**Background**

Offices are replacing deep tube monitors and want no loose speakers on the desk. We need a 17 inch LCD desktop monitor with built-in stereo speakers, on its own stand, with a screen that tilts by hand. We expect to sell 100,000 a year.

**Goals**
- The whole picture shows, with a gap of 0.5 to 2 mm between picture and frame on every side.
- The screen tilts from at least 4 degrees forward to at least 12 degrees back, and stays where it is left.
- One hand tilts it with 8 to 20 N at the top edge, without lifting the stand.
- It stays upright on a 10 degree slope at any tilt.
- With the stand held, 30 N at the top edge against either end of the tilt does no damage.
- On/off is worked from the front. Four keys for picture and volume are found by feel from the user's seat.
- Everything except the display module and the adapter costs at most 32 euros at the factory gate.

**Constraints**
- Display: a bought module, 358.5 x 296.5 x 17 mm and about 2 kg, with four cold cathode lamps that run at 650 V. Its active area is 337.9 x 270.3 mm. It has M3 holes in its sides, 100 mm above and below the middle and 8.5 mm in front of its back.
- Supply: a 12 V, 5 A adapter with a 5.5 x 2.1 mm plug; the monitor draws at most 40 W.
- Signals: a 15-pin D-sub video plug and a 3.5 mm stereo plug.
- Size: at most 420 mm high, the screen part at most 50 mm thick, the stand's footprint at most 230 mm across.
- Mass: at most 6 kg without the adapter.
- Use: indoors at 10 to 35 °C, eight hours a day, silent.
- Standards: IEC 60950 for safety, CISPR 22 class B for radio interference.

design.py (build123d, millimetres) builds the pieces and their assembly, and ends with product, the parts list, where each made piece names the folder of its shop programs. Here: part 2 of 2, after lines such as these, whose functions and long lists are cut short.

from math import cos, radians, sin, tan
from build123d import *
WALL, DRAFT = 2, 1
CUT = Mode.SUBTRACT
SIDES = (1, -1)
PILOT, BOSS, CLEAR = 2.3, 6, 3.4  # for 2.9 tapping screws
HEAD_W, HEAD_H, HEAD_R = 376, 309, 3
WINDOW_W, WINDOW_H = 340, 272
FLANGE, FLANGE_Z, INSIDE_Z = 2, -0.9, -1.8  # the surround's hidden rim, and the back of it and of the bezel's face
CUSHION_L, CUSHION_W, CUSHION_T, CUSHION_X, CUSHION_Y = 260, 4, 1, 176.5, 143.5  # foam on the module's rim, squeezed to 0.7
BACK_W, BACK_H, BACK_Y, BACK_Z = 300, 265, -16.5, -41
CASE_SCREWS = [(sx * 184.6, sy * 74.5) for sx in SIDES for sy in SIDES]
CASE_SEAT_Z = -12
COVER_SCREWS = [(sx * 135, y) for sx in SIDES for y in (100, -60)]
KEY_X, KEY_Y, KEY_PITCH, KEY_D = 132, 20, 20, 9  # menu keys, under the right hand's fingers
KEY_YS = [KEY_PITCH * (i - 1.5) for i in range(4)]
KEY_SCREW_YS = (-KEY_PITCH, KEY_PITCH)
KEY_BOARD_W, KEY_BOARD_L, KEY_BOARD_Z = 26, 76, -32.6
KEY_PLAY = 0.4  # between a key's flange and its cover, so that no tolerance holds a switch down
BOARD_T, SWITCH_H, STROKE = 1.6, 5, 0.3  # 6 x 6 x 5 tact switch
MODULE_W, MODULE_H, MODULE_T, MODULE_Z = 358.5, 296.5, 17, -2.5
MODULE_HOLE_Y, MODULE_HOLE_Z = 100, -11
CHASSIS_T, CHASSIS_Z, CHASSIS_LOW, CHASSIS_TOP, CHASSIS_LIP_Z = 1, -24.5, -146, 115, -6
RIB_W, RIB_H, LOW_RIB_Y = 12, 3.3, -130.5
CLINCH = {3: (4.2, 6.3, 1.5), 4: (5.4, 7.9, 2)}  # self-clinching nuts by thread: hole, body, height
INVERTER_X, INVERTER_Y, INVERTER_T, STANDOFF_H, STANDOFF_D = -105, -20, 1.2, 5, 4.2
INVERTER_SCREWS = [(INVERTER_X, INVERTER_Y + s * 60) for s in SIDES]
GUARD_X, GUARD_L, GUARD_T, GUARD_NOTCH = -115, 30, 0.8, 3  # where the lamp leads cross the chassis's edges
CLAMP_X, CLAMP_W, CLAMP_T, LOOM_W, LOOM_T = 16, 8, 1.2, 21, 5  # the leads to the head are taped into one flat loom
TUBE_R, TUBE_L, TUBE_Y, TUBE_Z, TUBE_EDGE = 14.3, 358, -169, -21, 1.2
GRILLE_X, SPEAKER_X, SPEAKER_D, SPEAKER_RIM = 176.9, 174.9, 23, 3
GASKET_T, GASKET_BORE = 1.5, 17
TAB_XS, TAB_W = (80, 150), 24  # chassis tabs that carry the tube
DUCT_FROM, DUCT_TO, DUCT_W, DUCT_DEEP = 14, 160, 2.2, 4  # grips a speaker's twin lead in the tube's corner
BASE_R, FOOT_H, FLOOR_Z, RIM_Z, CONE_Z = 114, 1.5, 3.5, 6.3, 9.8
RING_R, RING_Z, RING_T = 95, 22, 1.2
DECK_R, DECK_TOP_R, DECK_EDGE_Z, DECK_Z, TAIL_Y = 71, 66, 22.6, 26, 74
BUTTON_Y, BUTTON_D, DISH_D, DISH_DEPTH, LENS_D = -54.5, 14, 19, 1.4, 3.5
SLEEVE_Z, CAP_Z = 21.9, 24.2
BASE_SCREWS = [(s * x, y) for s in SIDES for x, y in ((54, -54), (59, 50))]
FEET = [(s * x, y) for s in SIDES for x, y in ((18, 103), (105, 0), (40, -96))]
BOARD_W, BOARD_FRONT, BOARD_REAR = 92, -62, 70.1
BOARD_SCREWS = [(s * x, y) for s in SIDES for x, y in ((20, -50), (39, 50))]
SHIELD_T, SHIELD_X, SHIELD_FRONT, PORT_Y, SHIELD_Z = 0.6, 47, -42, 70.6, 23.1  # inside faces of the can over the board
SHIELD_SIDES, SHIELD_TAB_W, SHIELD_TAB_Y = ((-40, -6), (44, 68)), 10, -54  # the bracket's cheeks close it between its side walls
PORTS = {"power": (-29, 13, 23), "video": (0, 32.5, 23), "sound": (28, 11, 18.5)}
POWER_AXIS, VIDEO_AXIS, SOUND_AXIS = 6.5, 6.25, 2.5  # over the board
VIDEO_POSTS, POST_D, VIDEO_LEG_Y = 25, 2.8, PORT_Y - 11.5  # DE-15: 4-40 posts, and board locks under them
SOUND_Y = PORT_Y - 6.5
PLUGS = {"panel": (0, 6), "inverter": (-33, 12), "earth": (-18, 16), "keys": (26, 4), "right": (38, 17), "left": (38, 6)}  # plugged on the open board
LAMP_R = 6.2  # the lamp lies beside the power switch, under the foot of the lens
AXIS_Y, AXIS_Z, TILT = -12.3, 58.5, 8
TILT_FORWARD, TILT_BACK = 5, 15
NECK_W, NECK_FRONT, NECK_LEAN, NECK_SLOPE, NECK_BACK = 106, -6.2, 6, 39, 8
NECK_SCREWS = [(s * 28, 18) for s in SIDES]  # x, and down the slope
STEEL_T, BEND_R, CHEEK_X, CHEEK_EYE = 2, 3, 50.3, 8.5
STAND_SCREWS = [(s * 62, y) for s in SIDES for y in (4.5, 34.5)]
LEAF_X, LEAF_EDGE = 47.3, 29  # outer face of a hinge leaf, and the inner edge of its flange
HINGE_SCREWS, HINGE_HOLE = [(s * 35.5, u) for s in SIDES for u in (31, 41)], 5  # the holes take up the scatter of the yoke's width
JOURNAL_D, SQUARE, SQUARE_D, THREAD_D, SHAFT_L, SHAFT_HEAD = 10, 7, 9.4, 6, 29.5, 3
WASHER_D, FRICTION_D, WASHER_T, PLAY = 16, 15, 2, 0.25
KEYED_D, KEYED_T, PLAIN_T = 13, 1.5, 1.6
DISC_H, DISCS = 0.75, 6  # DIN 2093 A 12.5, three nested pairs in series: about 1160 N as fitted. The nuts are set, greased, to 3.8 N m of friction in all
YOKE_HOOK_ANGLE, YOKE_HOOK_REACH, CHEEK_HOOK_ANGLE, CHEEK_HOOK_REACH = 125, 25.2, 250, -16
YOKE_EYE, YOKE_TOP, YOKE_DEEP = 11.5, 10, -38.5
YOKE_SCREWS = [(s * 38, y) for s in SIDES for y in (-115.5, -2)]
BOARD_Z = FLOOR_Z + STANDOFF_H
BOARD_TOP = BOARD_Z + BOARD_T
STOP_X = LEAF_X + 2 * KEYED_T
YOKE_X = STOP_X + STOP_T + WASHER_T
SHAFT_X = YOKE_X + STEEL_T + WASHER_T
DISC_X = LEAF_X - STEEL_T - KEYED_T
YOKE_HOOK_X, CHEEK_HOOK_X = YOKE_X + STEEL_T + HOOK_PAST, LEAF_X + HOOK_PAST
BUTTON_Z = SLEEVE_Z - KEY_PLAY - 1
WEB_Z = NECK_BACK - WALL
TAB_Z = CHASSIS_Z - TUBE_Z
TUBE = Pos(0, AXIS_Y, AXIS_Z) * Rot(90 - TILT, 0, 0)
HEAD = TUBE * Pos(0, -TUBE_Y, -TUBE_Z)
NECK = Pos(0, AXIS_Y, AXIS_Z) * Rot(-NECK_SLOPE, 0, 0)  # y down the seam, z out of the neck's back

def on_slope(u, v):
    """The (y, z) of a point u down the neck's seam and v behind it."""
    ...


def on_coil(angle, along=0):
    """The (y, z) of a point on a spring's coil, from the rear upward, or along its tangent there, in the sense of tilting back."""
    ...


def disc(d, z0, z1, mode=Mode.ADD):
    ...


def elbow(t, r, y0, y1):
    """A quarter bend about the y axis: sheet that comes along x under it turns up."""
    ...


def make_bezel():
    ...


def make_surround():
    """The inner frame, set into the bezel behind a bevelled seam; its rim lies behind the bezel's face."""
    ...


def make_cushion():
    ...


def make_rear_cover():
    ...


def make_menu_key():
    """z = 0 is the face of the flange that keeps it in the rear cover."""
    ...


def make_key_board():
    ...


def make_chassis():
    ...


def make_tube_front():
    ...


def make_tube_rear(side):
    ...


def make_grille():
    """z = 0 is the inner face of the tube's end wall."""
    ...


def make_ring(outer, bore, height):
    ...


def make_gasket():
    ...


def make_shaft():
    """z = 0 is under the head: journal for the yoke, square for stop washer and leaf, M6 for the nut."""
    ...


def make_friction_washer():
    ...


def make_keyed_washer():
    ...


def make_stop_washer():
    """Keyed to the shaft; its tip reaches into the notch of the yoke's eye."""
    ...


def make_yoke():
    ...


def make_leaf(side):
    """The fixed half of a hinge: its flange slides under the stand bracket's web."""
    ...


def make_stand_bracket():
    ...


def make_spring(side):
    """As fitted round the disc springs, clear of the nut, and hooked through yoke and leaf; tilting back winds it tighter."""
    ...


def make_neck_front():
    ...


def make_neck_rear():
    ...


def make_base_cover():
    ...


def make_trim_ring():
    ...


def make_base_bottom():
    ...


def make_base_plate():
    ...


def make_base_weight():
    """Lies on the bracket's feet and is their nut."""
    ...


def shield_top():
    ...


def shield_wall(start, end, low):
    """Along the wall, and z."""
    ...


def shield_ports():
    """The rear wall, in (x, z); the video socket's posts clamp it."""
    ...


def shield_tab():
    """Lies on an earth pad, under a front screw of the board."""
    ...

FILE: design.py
def make_shield():
    t, tab_x = SHIELD_T, BOARD_SCREWS[0][0]
    with BuildPart() as p:
        for start, end in SHIELD_SIDES:
            with Locations(Pos(SHIELD_X - t, 0, SHIELD_Z - t) * Rot(0, -90, 0)):
                add(elbow(t, t, start, end))
            extrude(Plane.YZ.offset(SHIELD_X) * shield_wall(start, end, RIM_Z), t, dir=(1, 0, 0))
        with Locations(Pos(tab_x, SHIELD_FRONT - 2 * t, BOARD_TOP + 2 * t) * Rot(0, 0, 90)):
            add(elbow(t, t, -SHIELD_TAB_W / 2, SHIELD_TAB_W / 2))
        extrude(Plane.XY.offset(BOARD_TOP) * shield_tab(), t, dir=(0, 0, 1))
        mirror(about=Plane.YZ)
        for s, y, wall in ((1, PORT_Y, shield_ports()), (-1, SHIELD_FRONT, shield_wall(-BOARD_W / 2, BOARD_W / 2, BOARD_TOP + 2 * t))):
            with Locations(Pos(0, y - s * t, SHIELD_Z - t) * Rot(0, 0, 90 * s) * Rot(0, -90, 0)):
                add(elbow(t, t, -BOARD_W / 2, BOARD_W / 2))
            extrude(Plane.XZ.offset(-y) * wall, t, dir=(0, s, 0))
        extrude(Plane.XY.offset(SHIELD_Z) * shield_top(), t, dir=(0, 0, 1))
    return p.part


def make_power_button():
    """At its height over the desk; the flange keeps it under the deck's sleeve."""
    r = BUTTON_D / 2
    with BuildPart() as p:
        with BuildSketch(Plane.XZ):
            with BuildLine():
                Polyline((LENS_D / 2, DECK_Z - 0.2), (LENS_D / 2, CAP_Z), (r - 2.5, CAP_Z), (r - 1.4, CAP_Z - 0.5), (r - 1.3, BUTTON_Z), (r + 1.5, BUTTON_Z),
                         (r + 1.5, BUTTON_Z + 1), (r, BUTTON_Z + 1), (r - 0.1, DECK_Z - 1.2))
                RadiusArc((r - 0.1, DECK_Z - 1.2), (LENS_D / 2, DECK_Z - 0.2), -16)
            make_face()
        revolve(axis=Axis.Z)
    return p.part


def make_lens():
    """A bell whose foot stands over the lamp however the button is turned, and leads its light to the pin; the stem presses the switch."""
    pin, foot, top = LENS_D / 2 - 0.1, BOARD_TOP + 1.6, DECK_Z + 0.1
    with BuildPart() as p:
        with BuildSketch(Plane.XZ):
            Polygon((0, top), (pin - 0.4, top), (pin, top - 0.4), (pin, CAP_Z), (pin + 0.65, CAP_Z), (LAMP_R + 0.75, foot + 2), (LAMP_R + 0.8, foot), (LAMP_R - 0.8, foot),
                    (LAMP_R - 0.85, foot + 2), (1.9, CAP_Z - 2.8), (1, CAP_Z - 2.8), (0.9, BOARD_TOP + SWITCH_H), (0, BOARD_TOP + SWITCH_H), align=None)
        revolve(axis=Axis.Z)
    return p.part


def make_main_board():
    with BuildPart() as p:
        with BuildSketch():
            with Locations((0, (BOARD_FRONT + BOARD_REAR) / 2)):
                RectangleRounded(BOARD_W, BOARD_REAR - BOARD_FRONT, 3)
            with Locations(*BOARD_SCREWS, *[(s * VIDEO_POSTS / 2, VIDEO_LEG_Y) for s in SIDES]):
                Circle(1.6, mode=CUT)
            with Locations(*[(PORTS["sound"][0], SOUND_Y + y) for y in (2.5, -4.5)]):  # the sound socket's pegs
                Circle(0.85, mode=CUT)
        extrude(amount=BOARD_T)
    return p.part


# ---- Bought parts

def make_module():
    """Rim, backlight and pan; the cell lies in its window."""
    back = MODULE_Z - MODULE_T
    with BuildPart() as p:
        with Locations((0, 0, MODULE_Z - MODULE_T / 2)):
            Box(MODULE_W, MODULE_H, MODULE_T)
        with Locations((0, 0, MODULE_Z)):
            Box(WINDOW_W + 7, WINDOW_H + 7, 5, mode=CUT)
        with Locations((0, 65, back - 1)):  # 30-way LVDS socket
            Box(36, 7, 2)
        with Locations(*[Pos(0, sy * MODULE_HOLE_Y, MODULE_HOLE_Z) * Rot(0, 90 * sx, 0) for sx in SIDES for sy in SIDES]):
            disc(3, MODULE_W / 2 - 6, MODULE_W / 2, CUT)
    return p.part


def make_screen():
    with BuildPart() as p:
        with Locations((0, 0, MODULE_Z - 1.5)):
            Box(WINDOW_W + 4, WINDOW_H + 4, 2)
    return p.part


def make_inverter():
    """Takes 12 V from the main board at its side; the lamp voltage stays on the four sockets at its ends."""
    on_board = (Align.CENTER, Align.CENTER, Align.MIN)
    with BuildPart() as p:
        with BuildSketch():
            RectangleRounded(36, 130, 2)
            with Locations(*[(0, y - INVERTER_Y) for _, y in INVERTER_SCREWS]):
                Circle(1.6, mode=CUT)
        extrude(amount=INVERTER_T)
        with Locations((0, 0, INVERTER_T)):
            with GridLocations(0, 56, 1, 2):  # transformers
                Box(20, 26, 8, align=on_board)
            with GridLocations(22, 104, 2, 2):  # lamp sockets
                Box(10, 10, 5, align=on_board)
            with Locations((-13, 0)):  # supply socket
                Box(8, 16, 5, align=on_board)
    return p.part


def make_video_socket():
    """DE-15 socket: z = 0 is the face of its flange, y = 0 the board."""
    with BuildPart() as p:
        Box(30.8, 12.5, 15, align=(Align.CENTER, Align.MIN, Align.MAX))
        with BuildSketch() as shell, Locations((0, VIDEO_AXIS)):
            Trapezoid(17, 7.9, 80, rotation=180)
            fillet(shell.vertices(), 2)
        extrude(amount=6)
        with Locations(*[(s * VIDEO_POSTS / 2, VIDEO_AXIS) for s in SIDES]):
            disc(POST_D, 0, -7, CUT)
        with Locations(*[(2.29 * (i - 2 + (0.25 if row else -0.25)), VIDEO_AXIS + 1.98 * row) for i in range(5) for row in (-1, 0, 1)]):
            disc(1.1, 1, 6, CUT)
        with Locations(*[Pos(s * VIDEO_POSTS / 2, 0, VIDEO_LEG_Y - PORT_Y) * Rot(90, 0, 0) for s in SIDES]):  # board locks
            disc(3, 0, 3)
    return p.part


def make_power_socket():
    """5.5 x 2.1 barrel socket: z = 0 is its face, y = 0 the board."""
    with BuildPart() as p:
        Box(9, 11, 14, align=(Align.CENTER, Align.MIN, Align.MAX))
        with Locations((0, POWER_AXIS)):
            disc(6.3, 0, -10, CUT)
            disc(2, -10.5, -1)
    return p.part


def make_sound_socket():
    """3.5 mm socket: z = 0 is its middle, y = 0 the board, which its two pegs enter."""
    with BuildPart() as p:
        Box(6, 5, 12, align=(Align.CENTER, Align.MIN, Align.CENTER))
        with Locations((0, SOUND_AXIS)):
            disc(3.6, -6, 6, CUT)
        with Locations(*[Pos(0, 0, z) * Rot(90, 0, 0) for z in (2.5, -4.5)]):
            disc(1.5, 0, 1.2)
    return p.part


def make_video_post():
    with BuildPart() as p:
        with BuildSketch():
            RegularPolygon(2.5, 6, major_radius=False)
        extrude(amount=4.8)
        disc(POST_D, 1, 4.8, CUT)
        disc(POST_D, 0, -6)
    return p.part


def make_edge_guard():
    """A channel on a sheet's edge, which lies along x and faces +y."""
    with BuildPart() as p:
        with Locations((0, GUARD_T, 0)):
            Box(GUARD_L, 2 + GUARD_T, CHASSIS_T + 2 * GUARD_T, align=(Align.CENTER, Align.MAX, Align.CENTER))
        fillet(p.edges().filter_by(Axis.X).group_by(Axis.Y)[-1], GUARD_T)
        Box(GUARD_L, 3, CHASSIS_T, align=(Align.CENTER, Align.MAX, Align.CENTER), mode=CUT)
    return p.part


def make_cable_clamp():
    """A flat strap over the loom; the origin is under its screw."""
    with BuildPart() as p:
        with Locations((CLAMP_X, 0)):
            Box(LOOM_W + 2 * CLAMP_T, CLAMP_W, LOOM_T + CLAMP_T, align=(Align.CENTER, Align.CENTER, Align.MIN))
            fillet(p.edges().filter_by(Axis.Y).group_by(Axis.Z)[-1], 2)
            Box(LOOM_W, CLAMP_W, LOOM_T, align=(Align.CENTER, Align.CENTER, Align.MIN), mode=CUT)
        Box(2 * CLAMP_X - LOOM_W - CLAMP_T, CLAMP_W, CLAMP_T, align=(Align.CENTER, Align.CENTER, Align.MIN))
        disc(CLEAR, 0, CLAMP_T, CUT)
    return p.part


def make_speaker():
    with BuildPart() as p:
        disc(SPEAKER_D, 0, -SPEAKER_RIM)
        disc(13, 0, -SPEAKER_RIM - 4)
        disc(GASKET_BORE, 0, -1, CUT)
    return p.part


def make_switch():
    with BuildPart() as p:
        Box(6, 6, 3.5, align=(Align.CENTER, Align.CENTER, Align.MIN))
        disc(3.6, 2 - STROKE, 3.5, CUT)
    return p.part


def make_plunger():
    with BuildPart() as p:
        disc(3.5, 2, SWITCH_H)
    return p.part


def make_screw(d, length, head_d, head_h, tapping=False):
    with BuildPart() as p:
        disc(head_d, 0, head_h)
        fillet(p.edges().sort_by(Axis.Z)[-1], 0.55 * head_h)
        disc(d, 0, -length)
        chamfer(p.edges().sort_by(Axis.Z)[0], d * (0.38 if tapping else 0.12))
        with Locations((0, 0, head_h)):
            for angle in (0, 90):
                Box(0.5 * head_d, 0.2 * d, head_h, rotation=(0, 0, angle), mode=CUT)
    return p.part


def make_countersunk_screw():
    with BuildPart() as p:
        with BuildSketch(Plane.XZ):
            Polygon((0, 0), (0, -13), (0.3, -13), (1.45, -11), (1.45, -1.3), (2.75, 0), align=None)
        revolve(axis=Axis.Z)
        for angle in (0, 90):
            Box(2.8, 0.6, 2, rotation=(0, 0, angle), mode=CUT)
    return p.part


def make_nut():
    with BuildPart() as p:
        with BuildSketch():
            RegularPolygon(5, 6, major_radius=False)
        extrude(amount=5.2)
        disc(9.4, 5.2, 7)
        disc(THREAD_D, 0, 7, CUT)
    return p.part

def make_clinch_nut(thread):
    hole, body, height = CLINCH[thread]
    with BuildPart() as p:
        disc(body, 0, height)
        disc(hole, 0, -0.9)
        disc(thread, -0.9, height, CUT)
    return p.part


def make_foot():
    with BuildPart() as p:
        Cone(5.05, 6, FOOT_H, align=(Align.CENTER, Align.CENTER, Align.MAX))
    return p.part


if __name__ == "__main__":
    FLIP = Rot(0, 180, 0)
    m3, m4_button = make_screw(3, 6, 5.6, 2.4), make_screw(4, 8, 7.6, 2.2)
    m3_short, m4_short = make_screw(3, 5, 5.6, 2.4), make_screw(4, 5, 8, 3.1)  # these end 2 behind the module's pan, so the next length clears it too
    m4_long, st29_long = make_screw(4, 12, 7.6, 2.2), make_screw(2.9, 13, 5.5, 2.4, True)
    st22, st22_short = make_screw(2.2, 9.5, 4.2, 1.8, True), make_screw(2.2, 6.5, 4.2, 1.8, True)
    shaft, stop_washer, friction_washer, nut = make_shaft(), make_stop_washer(), make_friction_washer(), make_nut()
    disc_spring, standoff = make_ring(12.5, 6.2, DISC_H), make_ring(STANDOFF_D, 3, STANDOFF_H)
    keyed_washer, plain_washer = make_keyed_washer(), make_ring(12, 6.4, PLAIN_T)
    cushion, edge_guard, video_post = make_cushion(), make_edge_guard(), make_video_post()
    clinch3, clinch4 = make_clinch_nut(3), make_clinch_nut(4)
    grille, gasket, speaker, menu_key = make_grille(), make_gasket(), make_speaker(), make_menu_key()
    switch, plunger, foot, countersunk = make_switch(), make_plunger(), make_foot(), make_countersunk_screw()

    def on_axis(side, x):
        """On the tilt axis, z outward and y forward."""
        return Plane((side * x, AXIS_Y, AXIS_Z), (0, 0, side), (side, 0, 0)).location

    def from_behind(places, z):
        return [HEAD * Pos(x, y, z) * FLIP for x, y in places]

    key_places = [(KEY_X, KEY_Y + y) for y in KEY_YS]
    switch_places = [Pos(0, BUTTON_Y, BOARD_TOP), *from_behind(key_places, KEY_BOARD_Z)]
    nut_x = DISC_X - DISCS * DISC_H - PLAIN_T
    edges = {1: CHASSIS_TOP, -1: CHASSIS_LOW + GUARD_NOTCH}

    assembly = Compound(children=[
        Pos(0, 0, 0) * make_base_cover(),  # Base cover-1
        Pos(0, 0, RING_Z - RING_T) * make_trim_ring(),  # Trim ring-1
        Pos(0, 0, 0) * make_base_bottom(),  # Base bottom-1
        Pos(0, 0, FLOOR_Z) * make_base_plate(),  # Base plate-1
        Pos(0, 0, BOARD_Z) * make_main_board(),  # Main board-1

        *[Pos(x, y, FLOOR_Z) * standoff for x, y in BOARD_SCREWS],  # Board standoff
        Pos(0, 0, 0) * make_shield(),  # Shield-1
        Pos(0, 0, 0) * make_base_weight(),  # Base weight-1
        Pos(0, PORT_Y, BOARD_TOP) * Rot(90, 180, 0) * make_video_socket(),  # Video socket-1
        Pos(PORTS["power"][0], PORT_Y - 0.3, BOARD_TOP) * Rot(90, 180, 0) * make_power_socket(),  # Power socket-1
        Pos(PORTS["sound"][0], SOUND_Y, BOARD_TOP) * Rot(90, 180, 0) * make_sound_socket(),  # Sound socket-1
        *[Pos(s * VIDEO_POSTS / 2, PORT_Y + SHIELD_T, BOARD_TOP + VIDEO_AXIS) * Rot(-90, 0, 0) * video_post for s in SIDES],  # Video post
        Pos(0, BUTTON_Y, 0) * make_power_button(),  # Power button-1
        Pos(0, BUTTON_Y, 0) * make_lens(),  # Lens-1
        *[place * switch for place in switch_places],  # Tact switch
        *[place * plunger for place in switch_places],  # Switch plunger
        *[Pos(x, y, BOARD_TOP + SHIELD_T * (y < 0)) * m3 for x, y in BOARD_SCREWS],  # Board screw
        *[Pos(x, y, FOOT_H + 0.15) * FLIP * countersunk for x, y in BASE_SCREWS],  # Base screw
        *[Pos(x, y, FLOOR_Z) * FLIP * m4_long for x, y in STAND_SCREWS],  # Stand screw
        *[Pos(x, y, FOOT_H) * foot for x, y in FEET],  # Foot
        Pos(0, 0, 0) * make_stand_bracket(),  # Stand bracket-1
        Pos(0, 0, 0) * make_leaf(1),  # Hinge leaf right-1
        Pos(0, 0, 0) * make_leaf(-1),  # Hinge leaf left-1
        *[NECK * Pos(x, u, WEB_Z - 2 * STEEL_T) * FLIP * clinch4 for x, u in HINGE_SCREWS],  # Stand nut
        *[NECK * Pos(x, u, WEB_Z) * m4_button for x, u in HINGE_SCREWS],  # Hinge screw
        NECK * make_neck_front(),  # Neck front-1
        NECK * make_neck_rear(),  # Neck rear-1
        *[NECK * Pos(x, y, NECK_BACK) * st29_long for x, y in NECK_SCREWS],  # Neck screw
        *[on_axis(s, SHAFT_X) * shaft for s in SIDES],  # Hinge shaft
        *[on_axis(s, STOP_X) * stop_washer for s in SIDES],  # Stop washer
        *[on_axis(s, x) * friction_washer for s in SIDES for x in (YOKE_X - WASHER_T, YOKE_X + STEEL_T)],  # Friction washer
        *[on_axis(s, x) * keyed_washer for s in SIDES for x in (LEAF_X + KEYED_T, LEAF_X, DISC_X)],  # Keyed washer
        *[on_axis(s, DISC_X - (i + 1) * DISC_H) * disc_spring for s in SIDES for i in range(DISCS)],  # Disc spring
        *[on_axis(s, nut_x) * plain_washer for s in SIDES],  # Plain washer
        *[on_axis(s, nut_x) * FLIP * nut for s in SIDES],  # Lock nut
        Pos(0, 0, 0) * make_spring(1),  # Spring right-1
        Pos(0, 0, 0) * make_spring(-1),  # Spring left-1
        HEAD * make_yoke(),  # Yoke-1
        from_behind([(CLAMP_X, LOW_RIB_Y)], CHASSIS_Z - STEEL_T)[0] * make_cable_clamp(),  # Cable clamp-1
        from_behind([(CLAMP_X, LOW_RIB_Y)], CHASSIS_Z - STEEL_T - CLAMP_T)[0] * m3,  # Clamp screw-1
        HEAD * make_chassis(),  # Chassis-1
        *[HEAD * Pos(GUARD_X, y, CHASSIS_Z + CHASSIS_T / 2) * Rot(0, 0, 90 - 90 * s) * edge_guard for s, y in edges.items()],  # Edge guard
        *[HEAD * Pos(x, y, CHASSIS_Z + CHASSIS_T) * clinch4 for x, y in YOKE_SCREWS],  # Yoke nut
        *[HEAD * Pos(x, y, CHASSIS_Z + CHASSIS_T) * clinch3 for x, y in COVER_SCREWS],  # Cover nut
        HEAD * make_module(),  # Display module-1
        HEAD * make_screen(),  # Screen-1
        *[HEAD * Pos(sx * (MODULE_W / 2 + CHASSIS_T), sy * MODULE_HOLE_Y, MODULE_HOLE_Z) * Rot(0, 90 * sx, 0) * m3 for sx in SIDES for sy in SIDES],  # Module screw
        *[place * m4_short for place in from_behind(YOKE_SCREWS, CHASSIS_Z - STEEL_T)],  # Yoke screw
        *[place * standoff for place in from_behind(INVERTER_SCREWS, CHASSIS_Z + CHASSIS_T)],  # Standoff
        HEAD * Pos(INVERTER_X, INVERTER_Y, CHASSIS_Z + CHASSIS_T - STANDOFF_H) * FLIP * make_inverter(),  # Inverter-1
        *[place * m3 for place in from_behind(INVERTER_SCREWS, CHASSIS_Z + CHASSIS_T - STANDOFF_H - INVERTER_T)],  # Inverter screw
        HEAD * make_surround(),  # Screen surround-1
        *[HEAD * Rot(0, 0, 90 * i) * Pos((CUSHION_X, CUSHION_Y)[i % 2], 0, INSIDE_Z - CUSHION_T) * cushion for i in range(4)],  # Screen cushion
        HEAD * make_bezel(),  # Bezel-1
        HEAD * make_rear_cover(),  # Rear cover-1
        *[place * m3_short for place in from_behind(COVER_SCREWS, CHASSIS_Z - WALL)],  # Cover screw
        *[place * st22 for place in from_behind(CASE_SCREWS, CASE_SEAT_Z)],  # Case screw
        *[place * menu_key for place in from_behind(key_places, BACK_Z + WALL + KEY_PLAY)],  # Menu key
        HEAD * Pos(KEY_X, KEY_Y, KEY_BOARD_Z + BOARD_T) * FLIP * make_key_board(),  # Key board-1
        *[HEAD * Pos(KEY_X, KEY_Y + y, KEY_BOARD_Z + BOARD_T) * st22_short for y in KEY_SCREW_YS],  # Key board screw
        TUBE * make_tube_front(),  # Tube front-1
        TUBE * make_tube_rear(1),  # Tube rear right-1
        TUBE * make_tube_rear(-1),  # Tube rear left-1
        *[TUBE * Pos(s * x, 0, TAB_Z - WALL) * FLIP * st29_long for s in SIDES for x in TAB_XS],  # Tube screw
        *[TUBE * Plane((s * GRILLE_X, 0, 0), (0, s > 0, s < 0), (s, 0, 0)).location * grille for s in SIDES],  # Grille
        *[on_axis(s, GRILLE_X - 1 - GASKET_T) * gasket for s in SIDES],  # Speaker gasket
        *[on_axis(s, SPEAKER_X) * speaker for s in SIDES],  # Speaker
    ])

    def at(x, y, z):
        return [round(c, 2) for c in (HEAD * Pos(x, y, z)).position]

    def way(x, y, z, frame=HEAD):
        return [round(c, 4) for c in (frame * Pos(x, y, z)).position - frame.position]

    def copies(name, *numbers):
        return [f"{name}-{n}" for n in (numbers if len(numbers) > 1 else range(1, numbers[0] + 1))]

    def put(names, start, travel=30):
        return {"put": [names] if isinstance(names, str) else names, "from": start, "travel": travel}

    def made(name, material, finish, **more):
        return {name: {"folder": name.lower().replace(" ", "_"), "material": material, "finish": finish, **more}}

    def up_the_neck(x, start):
        """From a plug on the main board, and between the neck's clamping rib and the bracket's tongue."""
        return [["stand", [*start, BOARD_TOP + 6], UP], ["stand", [x, 9, DECK_Z + 8], UP], ["stand", [x, *on_slope(NECK_SCREWS[0][1], 1.7)], way(0, -1, 0, NECK)]]

    def lead(d, plug, x, *onward, finish="black rubber"):
        """Through the tilt's axis and the hood into the head, where the clamp holds it."""
        return {"d": d, "finish": finish, "through": [
            *up_the_neck(x, PLUGS[plug]), ["stand", [x, AXIS_Y + 3, AXIS_Z + 2], UP], ["head", at(x, -152, -30), way(0, 1, -0.2)],
            ["head", at(x, LOW_RIB_Y, CHASSIS_Z - STEEL_T - LOOM_T / 2), way(0, 1, 0)], *[["head", at(*point), way(*heading)] for point, heading in onward]]}

    def speaker_wire(s, pole):
        """Out of the hood's slot, then along the duct in the tube's square corner to a tag on the speaker's back."""
        x, y = PLUGS["right" if s > 0 else "left"]
        aside, middle = s * 10.3 + 0.6 * pole, TUBE_R - WALL - DUCT_W / 2 - 0.2
        duct = [["head", at(s * reach, TUBE_Y + middle + 0.5 * pole, TUBE_Z + middle), [s, 0, 0]] for reach in (DUCT_FROM, DUCT_TO)]
        return {"d": 1.2, "finish": "red rubber" if pole > 0 else "black rubber", "through": [
            *up_the_neck(aside, (x + pole, y)), ["stand", [aside, AXIS_Y - 4, AXIS_Z + 5], [0, -1, 1.2]],
            *duct, ["head", at(s * (SPEAKER_X - SPEAKER_RIM - 4), TUBE_Y + 3 + 2 * pole, TUBE_Z + 3 - 2 * pole), [s, 0, 0]]]}

    def lamp_lead(s, x):
        """The two wires of one lamp, from the inverter over the guard on the chassis's upper or lower edge."""
        aside, down = GUARD_X + x / 2, way(0, 2, 1) if s > 0 else FRONT
        return {"d": 3, "finish": "white rubber", "through": [
            ["head", at(INVERTER_X + x, INVERTER_Y + s * 57, -32), way(0, s, 0)], ["head", at(aside, edges[s] - 4 * s, -29), way(0, s, 0)],
            ["head", at(aside, edges[s] + 3.5 * s, CHASSIS_Z + 1), down], ["head", at(aside, s * (MODULE_H / 2 - 1.7), MODULE_Z - MODULE_T), down]]}

    UP, DOWN = [0, 0, 1], [0, 0, -1]
    FRONT, BEHIND, NECK_OUT = way(0, 0, 1), way(0, 0, -1), way(0, 0, 1, NECK)
    SILVER = "#b9bbc0 paint"
    MODULE = "LCD module 17 inch 1280 x 1024, LVDS, 5 V 4 W, four CCFL lamps"
    SWITCH = "tact switch 6 x 6 x 5, 1.6 N, 12 V 50 mA"
    SPRINGS = {1: "Spring right", -1: "Spring left"}
    LEAVES = {1: "Hinge leaf right", -1: "Hinge leaf left"}
    hinge_steps = [{"put": ["Yoke-1"]}]
    for n, s in enumerate(SIDES):  # each stack is threaded on its shaft from the inside, and set on the bench
        stack = [f"Friction washer-{2 * n + 1}", f"Stop washer-{n + 1}", f"Keyed washer-{3 * n + 1}", f"Keyed washer-{3 * n + 2}", f"@leaf {n + 1}", f"Keyed washer-{3 * n + 3}",
                 *[f"Disc spring-{DISCS * n + i + 1}" for i in range(DISCS)], f"Plain washer-{n + 1}", f"Lock nut-{n + 1}"]
        hinge_steps += [{"group": f"shaft {n + 1}", "steps": [{"put": [f"Hinge shaft-{n + 1}"]}, put(f"Friction washer-{2 * n + 2}", [-s, 0, 0])]}, put(f"@shaft {n + 1}", [s, 0, 0]),
                        {"group": f"leaf {n + 1}", "steps": [{"put": [f"{LEAVES[s]}-1"]}, put(copies("Stand nut", 2 * n + 1, 2 * n + 2), way(0, 0, -1, NECK), 8)]},
                        *[put(name, [-s, 0, 0], 28) for name in stack], {"put": [f"{SPRINGS[s]}-1"], "path": [[-20 * s, 0, 0], way(0, -10, 0), [0, -50, 0]]}]

    product = {
        "name": "17 inch LCD monitor with speaker tube",
        "yearly": 100000,
        "pieces": {
            **made("Bezel", "ABS", SILVER), **made("Screen surround", "ABS", "#55555c plastic"), **made("Rear cover", "ABS V0", "#85868a paint"),
            **made("Tube front", "ABS", SILVER), **made("Tube rear right", "ABS", SILVER), **made("Tube rear left", "ABS", SILVER),
            **made("Grille", "ABS", SILVER), **made("Speaker gasket", "foam", "black foam"), **made("Screen cushion", "foam", "black foam"),
            **made("Neck front", "ABS", SILVER), **made("Neck rear", "ABS", SILVER),
            **made("Base cover", "ABS", SILVER), **made("Base bottom", "ABS", SILVER), **made("Trim ring", "ABS", "chrome"),
            **made("Power button", "ABS", "chrome"), **made("Lens", "PC", "clear"), **made("Menu key", "ABS", "#55555c plastic"),
            **made("Chassis", "galvanised steel DX51D", "zinc steel"), **made("Yoke", "structural steel S500MC", "nickel"),
            **made("Stand bracket", "structural steel S355", "zinc steel"), **made("Base plate", "galvanised steel DX51D", "zinc steel"),
            **made("Shield", "galvanised steel DX51D", "zinc steel"), **made("Base weight", "cast iron", "black paint"),
            **made("Hinge leaf right", "structural steel S355", "nickel"), **made("Hinge leaf left", "structural steel S355", "nickel"),
            **made("Hinge shaft", "bolt steel 23MnB4", "nickel"), **made("Stop washer", "steel C45", "nickel"),
            **made("Friction washer", "phosphor bronze", "bronze"), **made("Keyed washer", "steel C45", "nickel"),
            **made("Spring right", "spring steel", "blackened steel"), **made("Spring left", "spring steel", "blackened steel"),
            **made("Main board", "FR4", "green plastic"), **made("Key board", "FR4", "green plastic"),
            "Display module": {"bought": MODULE, "material": "galvanised steel DX51D", "finish": "zinc steel", "grams": 1550, "threads": [
                {"male": False, "d": 3, "pitch": 0.5, "from": [sx * MODULE_W / 2, sy * MODULE_HOLE_Y, MODULE_HOLE_Z], "to": [sx * (MODULE_W / 2 - 6), sy * MODULE_HOLE_Y, MODULE_HOLE_Z]}
                for sx in SIDES for sy in SIDES]},
            "Screen": {"bought": MODULE, "material": "glass", "finish": "#0a0a0a plastic", "grams": 400},
            "Inverter": {"bought": "CCFL inverter for four lamps, 12 V 24 W, 650 V 7 mA, with open-lamp cut-out", "material": "FR4", "finish": "green plastic", "grams": 60},
            "Video socket": {"bought": "DE-15 VGA socket, right-angled, with 4-40 inserts", "material": "PBT-GF30", "finish": "#2743a8 plastic", "grams": 8, "threads": [
                {"male": False, "d": POST_D, "pitch": 0.635, "from": [s * VIDEO_POSTS / 2, VIDEO_AXIS, 0], "to": [s * VIDEO_POSTS / 2, VIDEO_AXIS, -7]} for s in SIDES]},
            "Power socket": {"bought": "DC socket 5.5 x 2.1, right-angled, 5 A", "material": "PBT-GF30", "finish": "black plastic", "grams": 3},
            "Sound socket": {"bought": "3.5 mm stereo socket, right-angled, with two pegs", "material": "PBT-GF30", "finish": "black plastic", "grams": 1},
            "Video post": {"bought": "D-sub jack screw 4-40, 5 mm hexagon", "material": "brass C360", "finish": "nickel", "grams": 1,
                           "threads": [{"male": True, "d": POST_D, "pitch": 0.635, "from": [0, 0, 0], "to": [0, 0, -6]}]},
            "Edge guard": {"bought": "edge grommet strip for 1 mm sheet, clip-on, 30 long", "material": "PA6", "finish": "white plastic", "grams": 0.2},
            "Cable clamp": {"bought": "flat cable clamp 21 x 5, for an M3 screw", "material": "PA6", "finish": "white plastic", "grams": 0.5},
            "Speaker": {"bought": "speaker 23 mm, 8 ohm 1 W", "material": "ABS", "finish": "black plastic", "grams": 6},
            "Tact switch": {"bought": SWITCH, "material": "PA6", "finish": "black plastic", "grams": 0.2},
            "Switch plunger": {"bought": SWITCH, "material": "PA6", "finish": "black plastic", "grams": 0.05},
            "Disc spring": {"bought": "disc spring DIN 2093 A 12.5 (12.5 x 6.2 x 0.7), 1.0 high when free, 500 N at 0.83", "material": "spring steel", "finish": "blackened steel", "grams": 0.5},
            "Base screw": {"bought": "countersunk tapping screw ISO 7050 ST2.9x13", "material": "steel", "finish": "zinc steel", "grams": 0.6,
                           "threads": [{"male": True, "d": 2.9, "pitch": -1.1, "from": [0, 0, -1.3], "to": [0, 0, -13]}]},
            **{name: {"bought": part} for name, part in {
                "Stand nut": "CLINCH M4", "Yoke nut": "CLINCH M4", "Cover nut": "CLINCH M3",
                "Lock nut": "ISO7040 M6", "Standoff": "STANDOFF M3x5", "Foot": "FOOT 12x1.5", "Board standoff": "STANDOFF M3x5", "Plain washer": "ISO7089 M6",
                "Stand screw": "ISO7380 M4x12", "Hinge screw": "ISO7380 M4x8", "Yoke screw": "ISO7045 M4x5",  # all M4 go in with thread lock
                "Module screw": "ISO7045 M3x6", "Inverter screw": "ISO7045 M3x6", "Cover screw": "ISO7045 M3x5", "Board screw": "ISO7045 M3x6", "Clamp screw": "ISO7045 M3x6",
                "Neck screw": "TAPPING 2.9x13", "Tube screw": "TAPPING 2.9x13", "Case screw": "TAPPING 2.2x9.5", "Key board screw": "TAPPING 2.2x6.5"}.items()},
        },
        "bodies": {
            "stand": [],
            "head": [*[f"{name}-1" for name in ("Yoke", "Chassis", "Display module", "Screen", "Inverter", "Screen surround", "Bezel", "Rear cover", "Key board",
                                                "Tube front", "Tube rear right", "Tube rear left", "Cable clamp", "Clamp screw")],
                     *[c for name in ("Module screw", "Yoke screw", "Yoke nut", "Cover screw", "Cover nut", "Case screw", "Tube screw", "Screen cushion") for c in copies(name, 4)],
                     *[c for name in ("Standoff", "Inverter screw", "Key board screw", "Grille", "Speaker gasket", "Speaker", "Edge guard") for c in copies(name, 2)],
                     *copies("Tact switch", 2, 3, 4, 5)],
            "button": ["Power button-1", "Lens-1", "Switch plunger-1"],
            **{f"key {n}": [f"Menu key-{n}", f"Switch plunger-{n + 1}"] for n in range(1, 5)},
        },

        "joins": [
            ["Trim ring-1", "Base cover-1", "glue"], ["Lens-1", "Power button-1", "glue"], ["Screen surround-1", "Bezel-1", "glue"], ["Bezel-1", "Rear cover-1", "snap"],
            ["Tact switch-1", "Main board-1", "solder"], ["Video socket-1", "Main board-1", "solder"],
            ["Power socket-1", "Main board-1", "solder"], ["Sound socket-1", "Main board-1", "solder"],
            *[[c, "Key board-1", "solder"] for c in copies("Tact switch", 2, 3, 4, 5)], *[[c, "Base bottom-1", "glue"] for c in copies("Foot", len(FEET))],
            # Standoffs and nuts are self-clinching: pressed in until the sheet flows into their groove, which isn't drawn
            *[[c, "Chassis-1", "press"] for c in copies("Standoff", 2) + copies("Yoke nut", 4) + copies("Cover nut", 4)],
            *[[c, "Base plate-1", "press"] for c in copies("Board standoff", 4)],
            *[[c, f"{LEAVES[1 if x > 0 else -1]}-1", "press"] for c, (x, _) in zip(copies("Stand nut", 4), HINGE_SCREWS)],
            *[[f"Speaker gasket-{n}", f"Grille-{n}", "glue"] for n in (1, 2)], *[[c, "Screen surround-1", "glue"] for c in copies("Screen cushion", 4)],
            *[[c, "Chassis-1", "clamp"] for c in copies("Edge guard", 2)],
        ],
        "joints": [
            {"name": "tilt", "type": "hinge", "on": "stand", "moves": "head", "at": [0, AXIS_Y, AXIS_Z], "axis": [-1, 0, 0],
             "range": [-TILT_FORWARD - TILT, TILT_BACK - TILT], "holds_by": ["Friction washer-1", "Yoke-1"]},
            {"name": "power", "type": "slide", "on": "stand", "moves": "button", "at": [0, BUTTON_Y, DECK_Z], "axis": DOWN, "range": [0, STROKE],
             "holds_by": ["Switch plunger-1", "Tact switch-1"]},
            *[{"name": f"key {n}", "type": "slide", "on": "head", "moves": f"key {n}", "at": at(x, y, BACK_Z), "axis": FRONT, "range": [0, STROKE],
               "holds_by": [f"Switch plunger-{n + 1}", f"Tact switch-{n + 1}"]} for n, (x, y) in enumerate(key_places, 1)],
        ],
        "stops": [
            *[{"joint": "tilt", "at": end, "between": ["Yoke-1", "Stop washer-1"]} for end in (-TILT_FORWARD - TILT, TILT_BACK - TILT)],  # Stop washer-2 does the same on the left
            {"joint": "power", "at": STROKE, "between": ["Switch plunger-1", "Tact switch-1"]},
            *[{"joint": f"key {n}", "at": STROKE, "between": [f"Switch plunger-{n + 1}", f"Tact switch-{n + 1}"]} for n in range(1, 5)],
        ],
        "springs": [{"copy": f"{name}-1", "from": ["stand", [s * CHEEK_HOOK_X, *on_coil(CHEEK_HOOK_ANGLE, CHEEK_HOOK_REACH)]],
                     "to": ["head", [s * YOKE_HOOK_X, *on_coil(YOKE_HOOK_ANGLE, YOKE_HOOK_REACH)]]} for s, name in SPRINGS.items()],

        "cables": [
            lead(5, "panel", 0, ((0, -60, -31), (0, 1, 0)), ((0, 20, -29), (0, 1, 0.1)), ((0, 61.5, -21), (0, 1, 0.2))),
            lead(3.5, "inverter", -5, ((-7, -20, -31), (0, 1, 0)), ((-50, YOKE_TOP + 8, -31), (-1, 0, 0)), ((INVERTER_X + 26, INVERTER_Y + 8, -32), (-0.5, -1, 0)),
                 ((INVERTER_X + 17, INVERTER_Y, -32), (-1, 0, 0))),
            lead(2.5, "keys", 4.5, ((7, -20, -31), (0, 1, 0)), ((50, KEY_Y, -33), (1, 0, 0)), ((KEY_X - 12, KEY_Y, KEY_BOARD_Z - 2.5), (1, 0, 0))),
            lead(1.5, "earth", 7.5, ((20, -118, -28), (1, 0.2, 0)), ((YOKE_SCREWS[0][0] - 4, YOKE_SCREWS[0][1], -27.3), (1, 0, 0)), finish="green rubber"),  # its tag lies under a yoke screw
            *[speaker_wire(s, pole) for s in SIDES for pole in SIDES],
            *[lamp_lead(s, x) for s in SIDES for x in (-11, 11)],
        ],
        "order": [  # the leads have no steps of their own: they start on the open main board, and end in the open head and tube
            {"put": ["Base cover-1"]}, put("Trim ring-1", UP),
            {"group": "button", "steps": [{"put": ["Power button-1"]}, put("Lens-1", DOWN)]}, put("@button", DOWN),
            {"group": "board", "steps": [{"put": ["Main board-1"]}, put(["Tact switch-1", "Switch plunger-1"], UP), put("Video socket-1", UP),
                                         put("Power socket-1", UP), put("Sound socket-1", UP)]},
            {"group": "core", "steps": [
                {"put": ["Base plate-1"]}, put(copies("Board standoff", 4), DOWN), put("@board", UP), put(copies("Board screw", 2, 4), UP),
                # All six leads are plugged straight down on the open board. Their free ends go through the shield's window, and lie forward while the bracket goes on
                {"put": ["Shield-1"], "path": [[0, 6.5, 0], [0, 0, 30]]}, put(copies("Video post", 2), [0, 1, 0]), put(copies("Board screw", 1, 3), UP),
                put("Stand bracket-1", UP, 60), put("Base weight-1", UP, 60), put(copies("Stand screw", 4), DOWN)]},
            {"put": ["@core"], "path": [[0, 0, -20], [0, 6, 0], [0, 0, -40]]},  # the leads go through the deck first; the side step lets them pass the bracket's tongue
            put("Base bottom-1", DOWN), put(copies("Base screw", 4), DOWN), put(copies("Foot", len(FEET)), DOWN),
            {"group": "hinge", "steps": hinge_steps},
            {"group": "frame", "steps": [{"put": ["Bezel-1"]}, put("Screen surround-1", BEHIND), put(copies("Screen cushion", 4), BEHIND)]},
            {"group": "keys", "steps": [{"put": ["Key board-1"]}, *[put([f"Tact switch-{n}", f"Switch plunger-{n}"], BEHIND) for n in range(2, 6)]]},
            {"group": "back", "steps": [{"put": ["Rear cover-1"]}, put(copies("Menu key", 4), FRONT, 45), put("@keys", FRONT, 45), put(copies("Key board screw", 2), FRONT, 45)]},
            {"group": "display", "steps": [
                {"put": ["Chassis-1"]}, put(copies("Standoff", 2) + copies("Yoke nut", 4) + copies("Cover nut", 4), FRONT),
                put("Edge guard-1", way(0, 1, 0)), put("Edge guard-2", way(0, -1, 0)), put("Inverter-1", BEHIND), put(copies("Inverter screw", 2), BEHIND),
                put(["Display module-1", "Screen-1"], FRONT), put(copies("Module screw", 1, 2), [1, 0, 0]), put(copies("Module screw", 3, 4), [-1, 0, 0]),
                put("@frame", FRONT), put("@hinge", BEHIND, 60), put(copies("Yoke screw", 2, 3, 4), BEHIND)]},
            put("@display", way(0, -1, 0, NECK), 70),  # the head lies face down with its back open, and the base is slid onto its leaves
            put(copies("Hinge screw", 1, 3), NECK_OUT), put(copies("Hinge screw", 2, 4), NECK_OUT),  # those in the slots first
            # The leads are laid up the yoke and plugged into module, inverter and key board; the earth tag goes under the last yoke screw
            put("Yoke screw-1", BEHIND), put("Cable clamp-1", BEHIND), put("Clamp screw-1", BEHIND),
            put("@back", BEHIND, 60), put(copies("Case screw", 4), BEHIND, 40), put(copies("Cover screw", 4), BEHIND),
            put("Neck front-1", [0, -1, 0], 60), {"put": ["Neck rear-1"], "path": [way(0, 0, 4.2, NECK), [0, 60, 0]]}, put(copies("Neck screw", 2), NECK_OUT),
            *[{"group": f"grille {n}", "steps": [{"put": [f"Grille-{n}"]}, put(f"Speaker gasket-{n}", [-s, 0, 0])]} for n, s in enumerate(SIDES, 1)],
            {"group": "tube", "steps": [{"put": ["Tube front-1"]}, *[step for n, s in enumerate(SIDES, 1) for step in (
                {"put": [f"@grille {n}"], "path": [[-2.4 * s, 0, 0], way(0, 0, -35)]}, put(f"Speaker-{n}", BEHIND))]]},
            # The speakers' leads are soldered to their tags and pressed into the duct while the shell lies in front of its place
            put("@tube", FRONT, 60), put(["Tube rear right-1", "Tube rear left-1"], BEHIND), put(copies("Tube screw", 4), BEHIND),
        ],
        "show": [
            {"move": {"power": STROKE}, "seconds": 0.4}, {"move": {"power": 0}, "light": True, "seconds": 0.6},
            {"move": {"tilt": -TILT_FORWARD - TILT}, "seconds": 1.5}, {"move": {"tilt": TILT_BACK - TILT}, "seconds": 2}, {"move": {"tilt": 0}, "seconds": 1},
            {"move": {"key 1": STROKE}, "seconds": 0.3}, {"move": {"key 1": 0}, "seconds": 0.3},
        ],
        "spec": {"volts": 12, "watts": 34, "size": [HEAD_W, None, 382], "grams": 5780,
                 "loads": [{"joint": "tilt", "newtons": 30},  # one hand pushes the top edge against the stop while the other holds the base
                           {"on": "Display module-1", "newtons": 30, "way": BEHIND, "at": at(0, MODULE_H / 2, MODULE_Z)}]},
    }
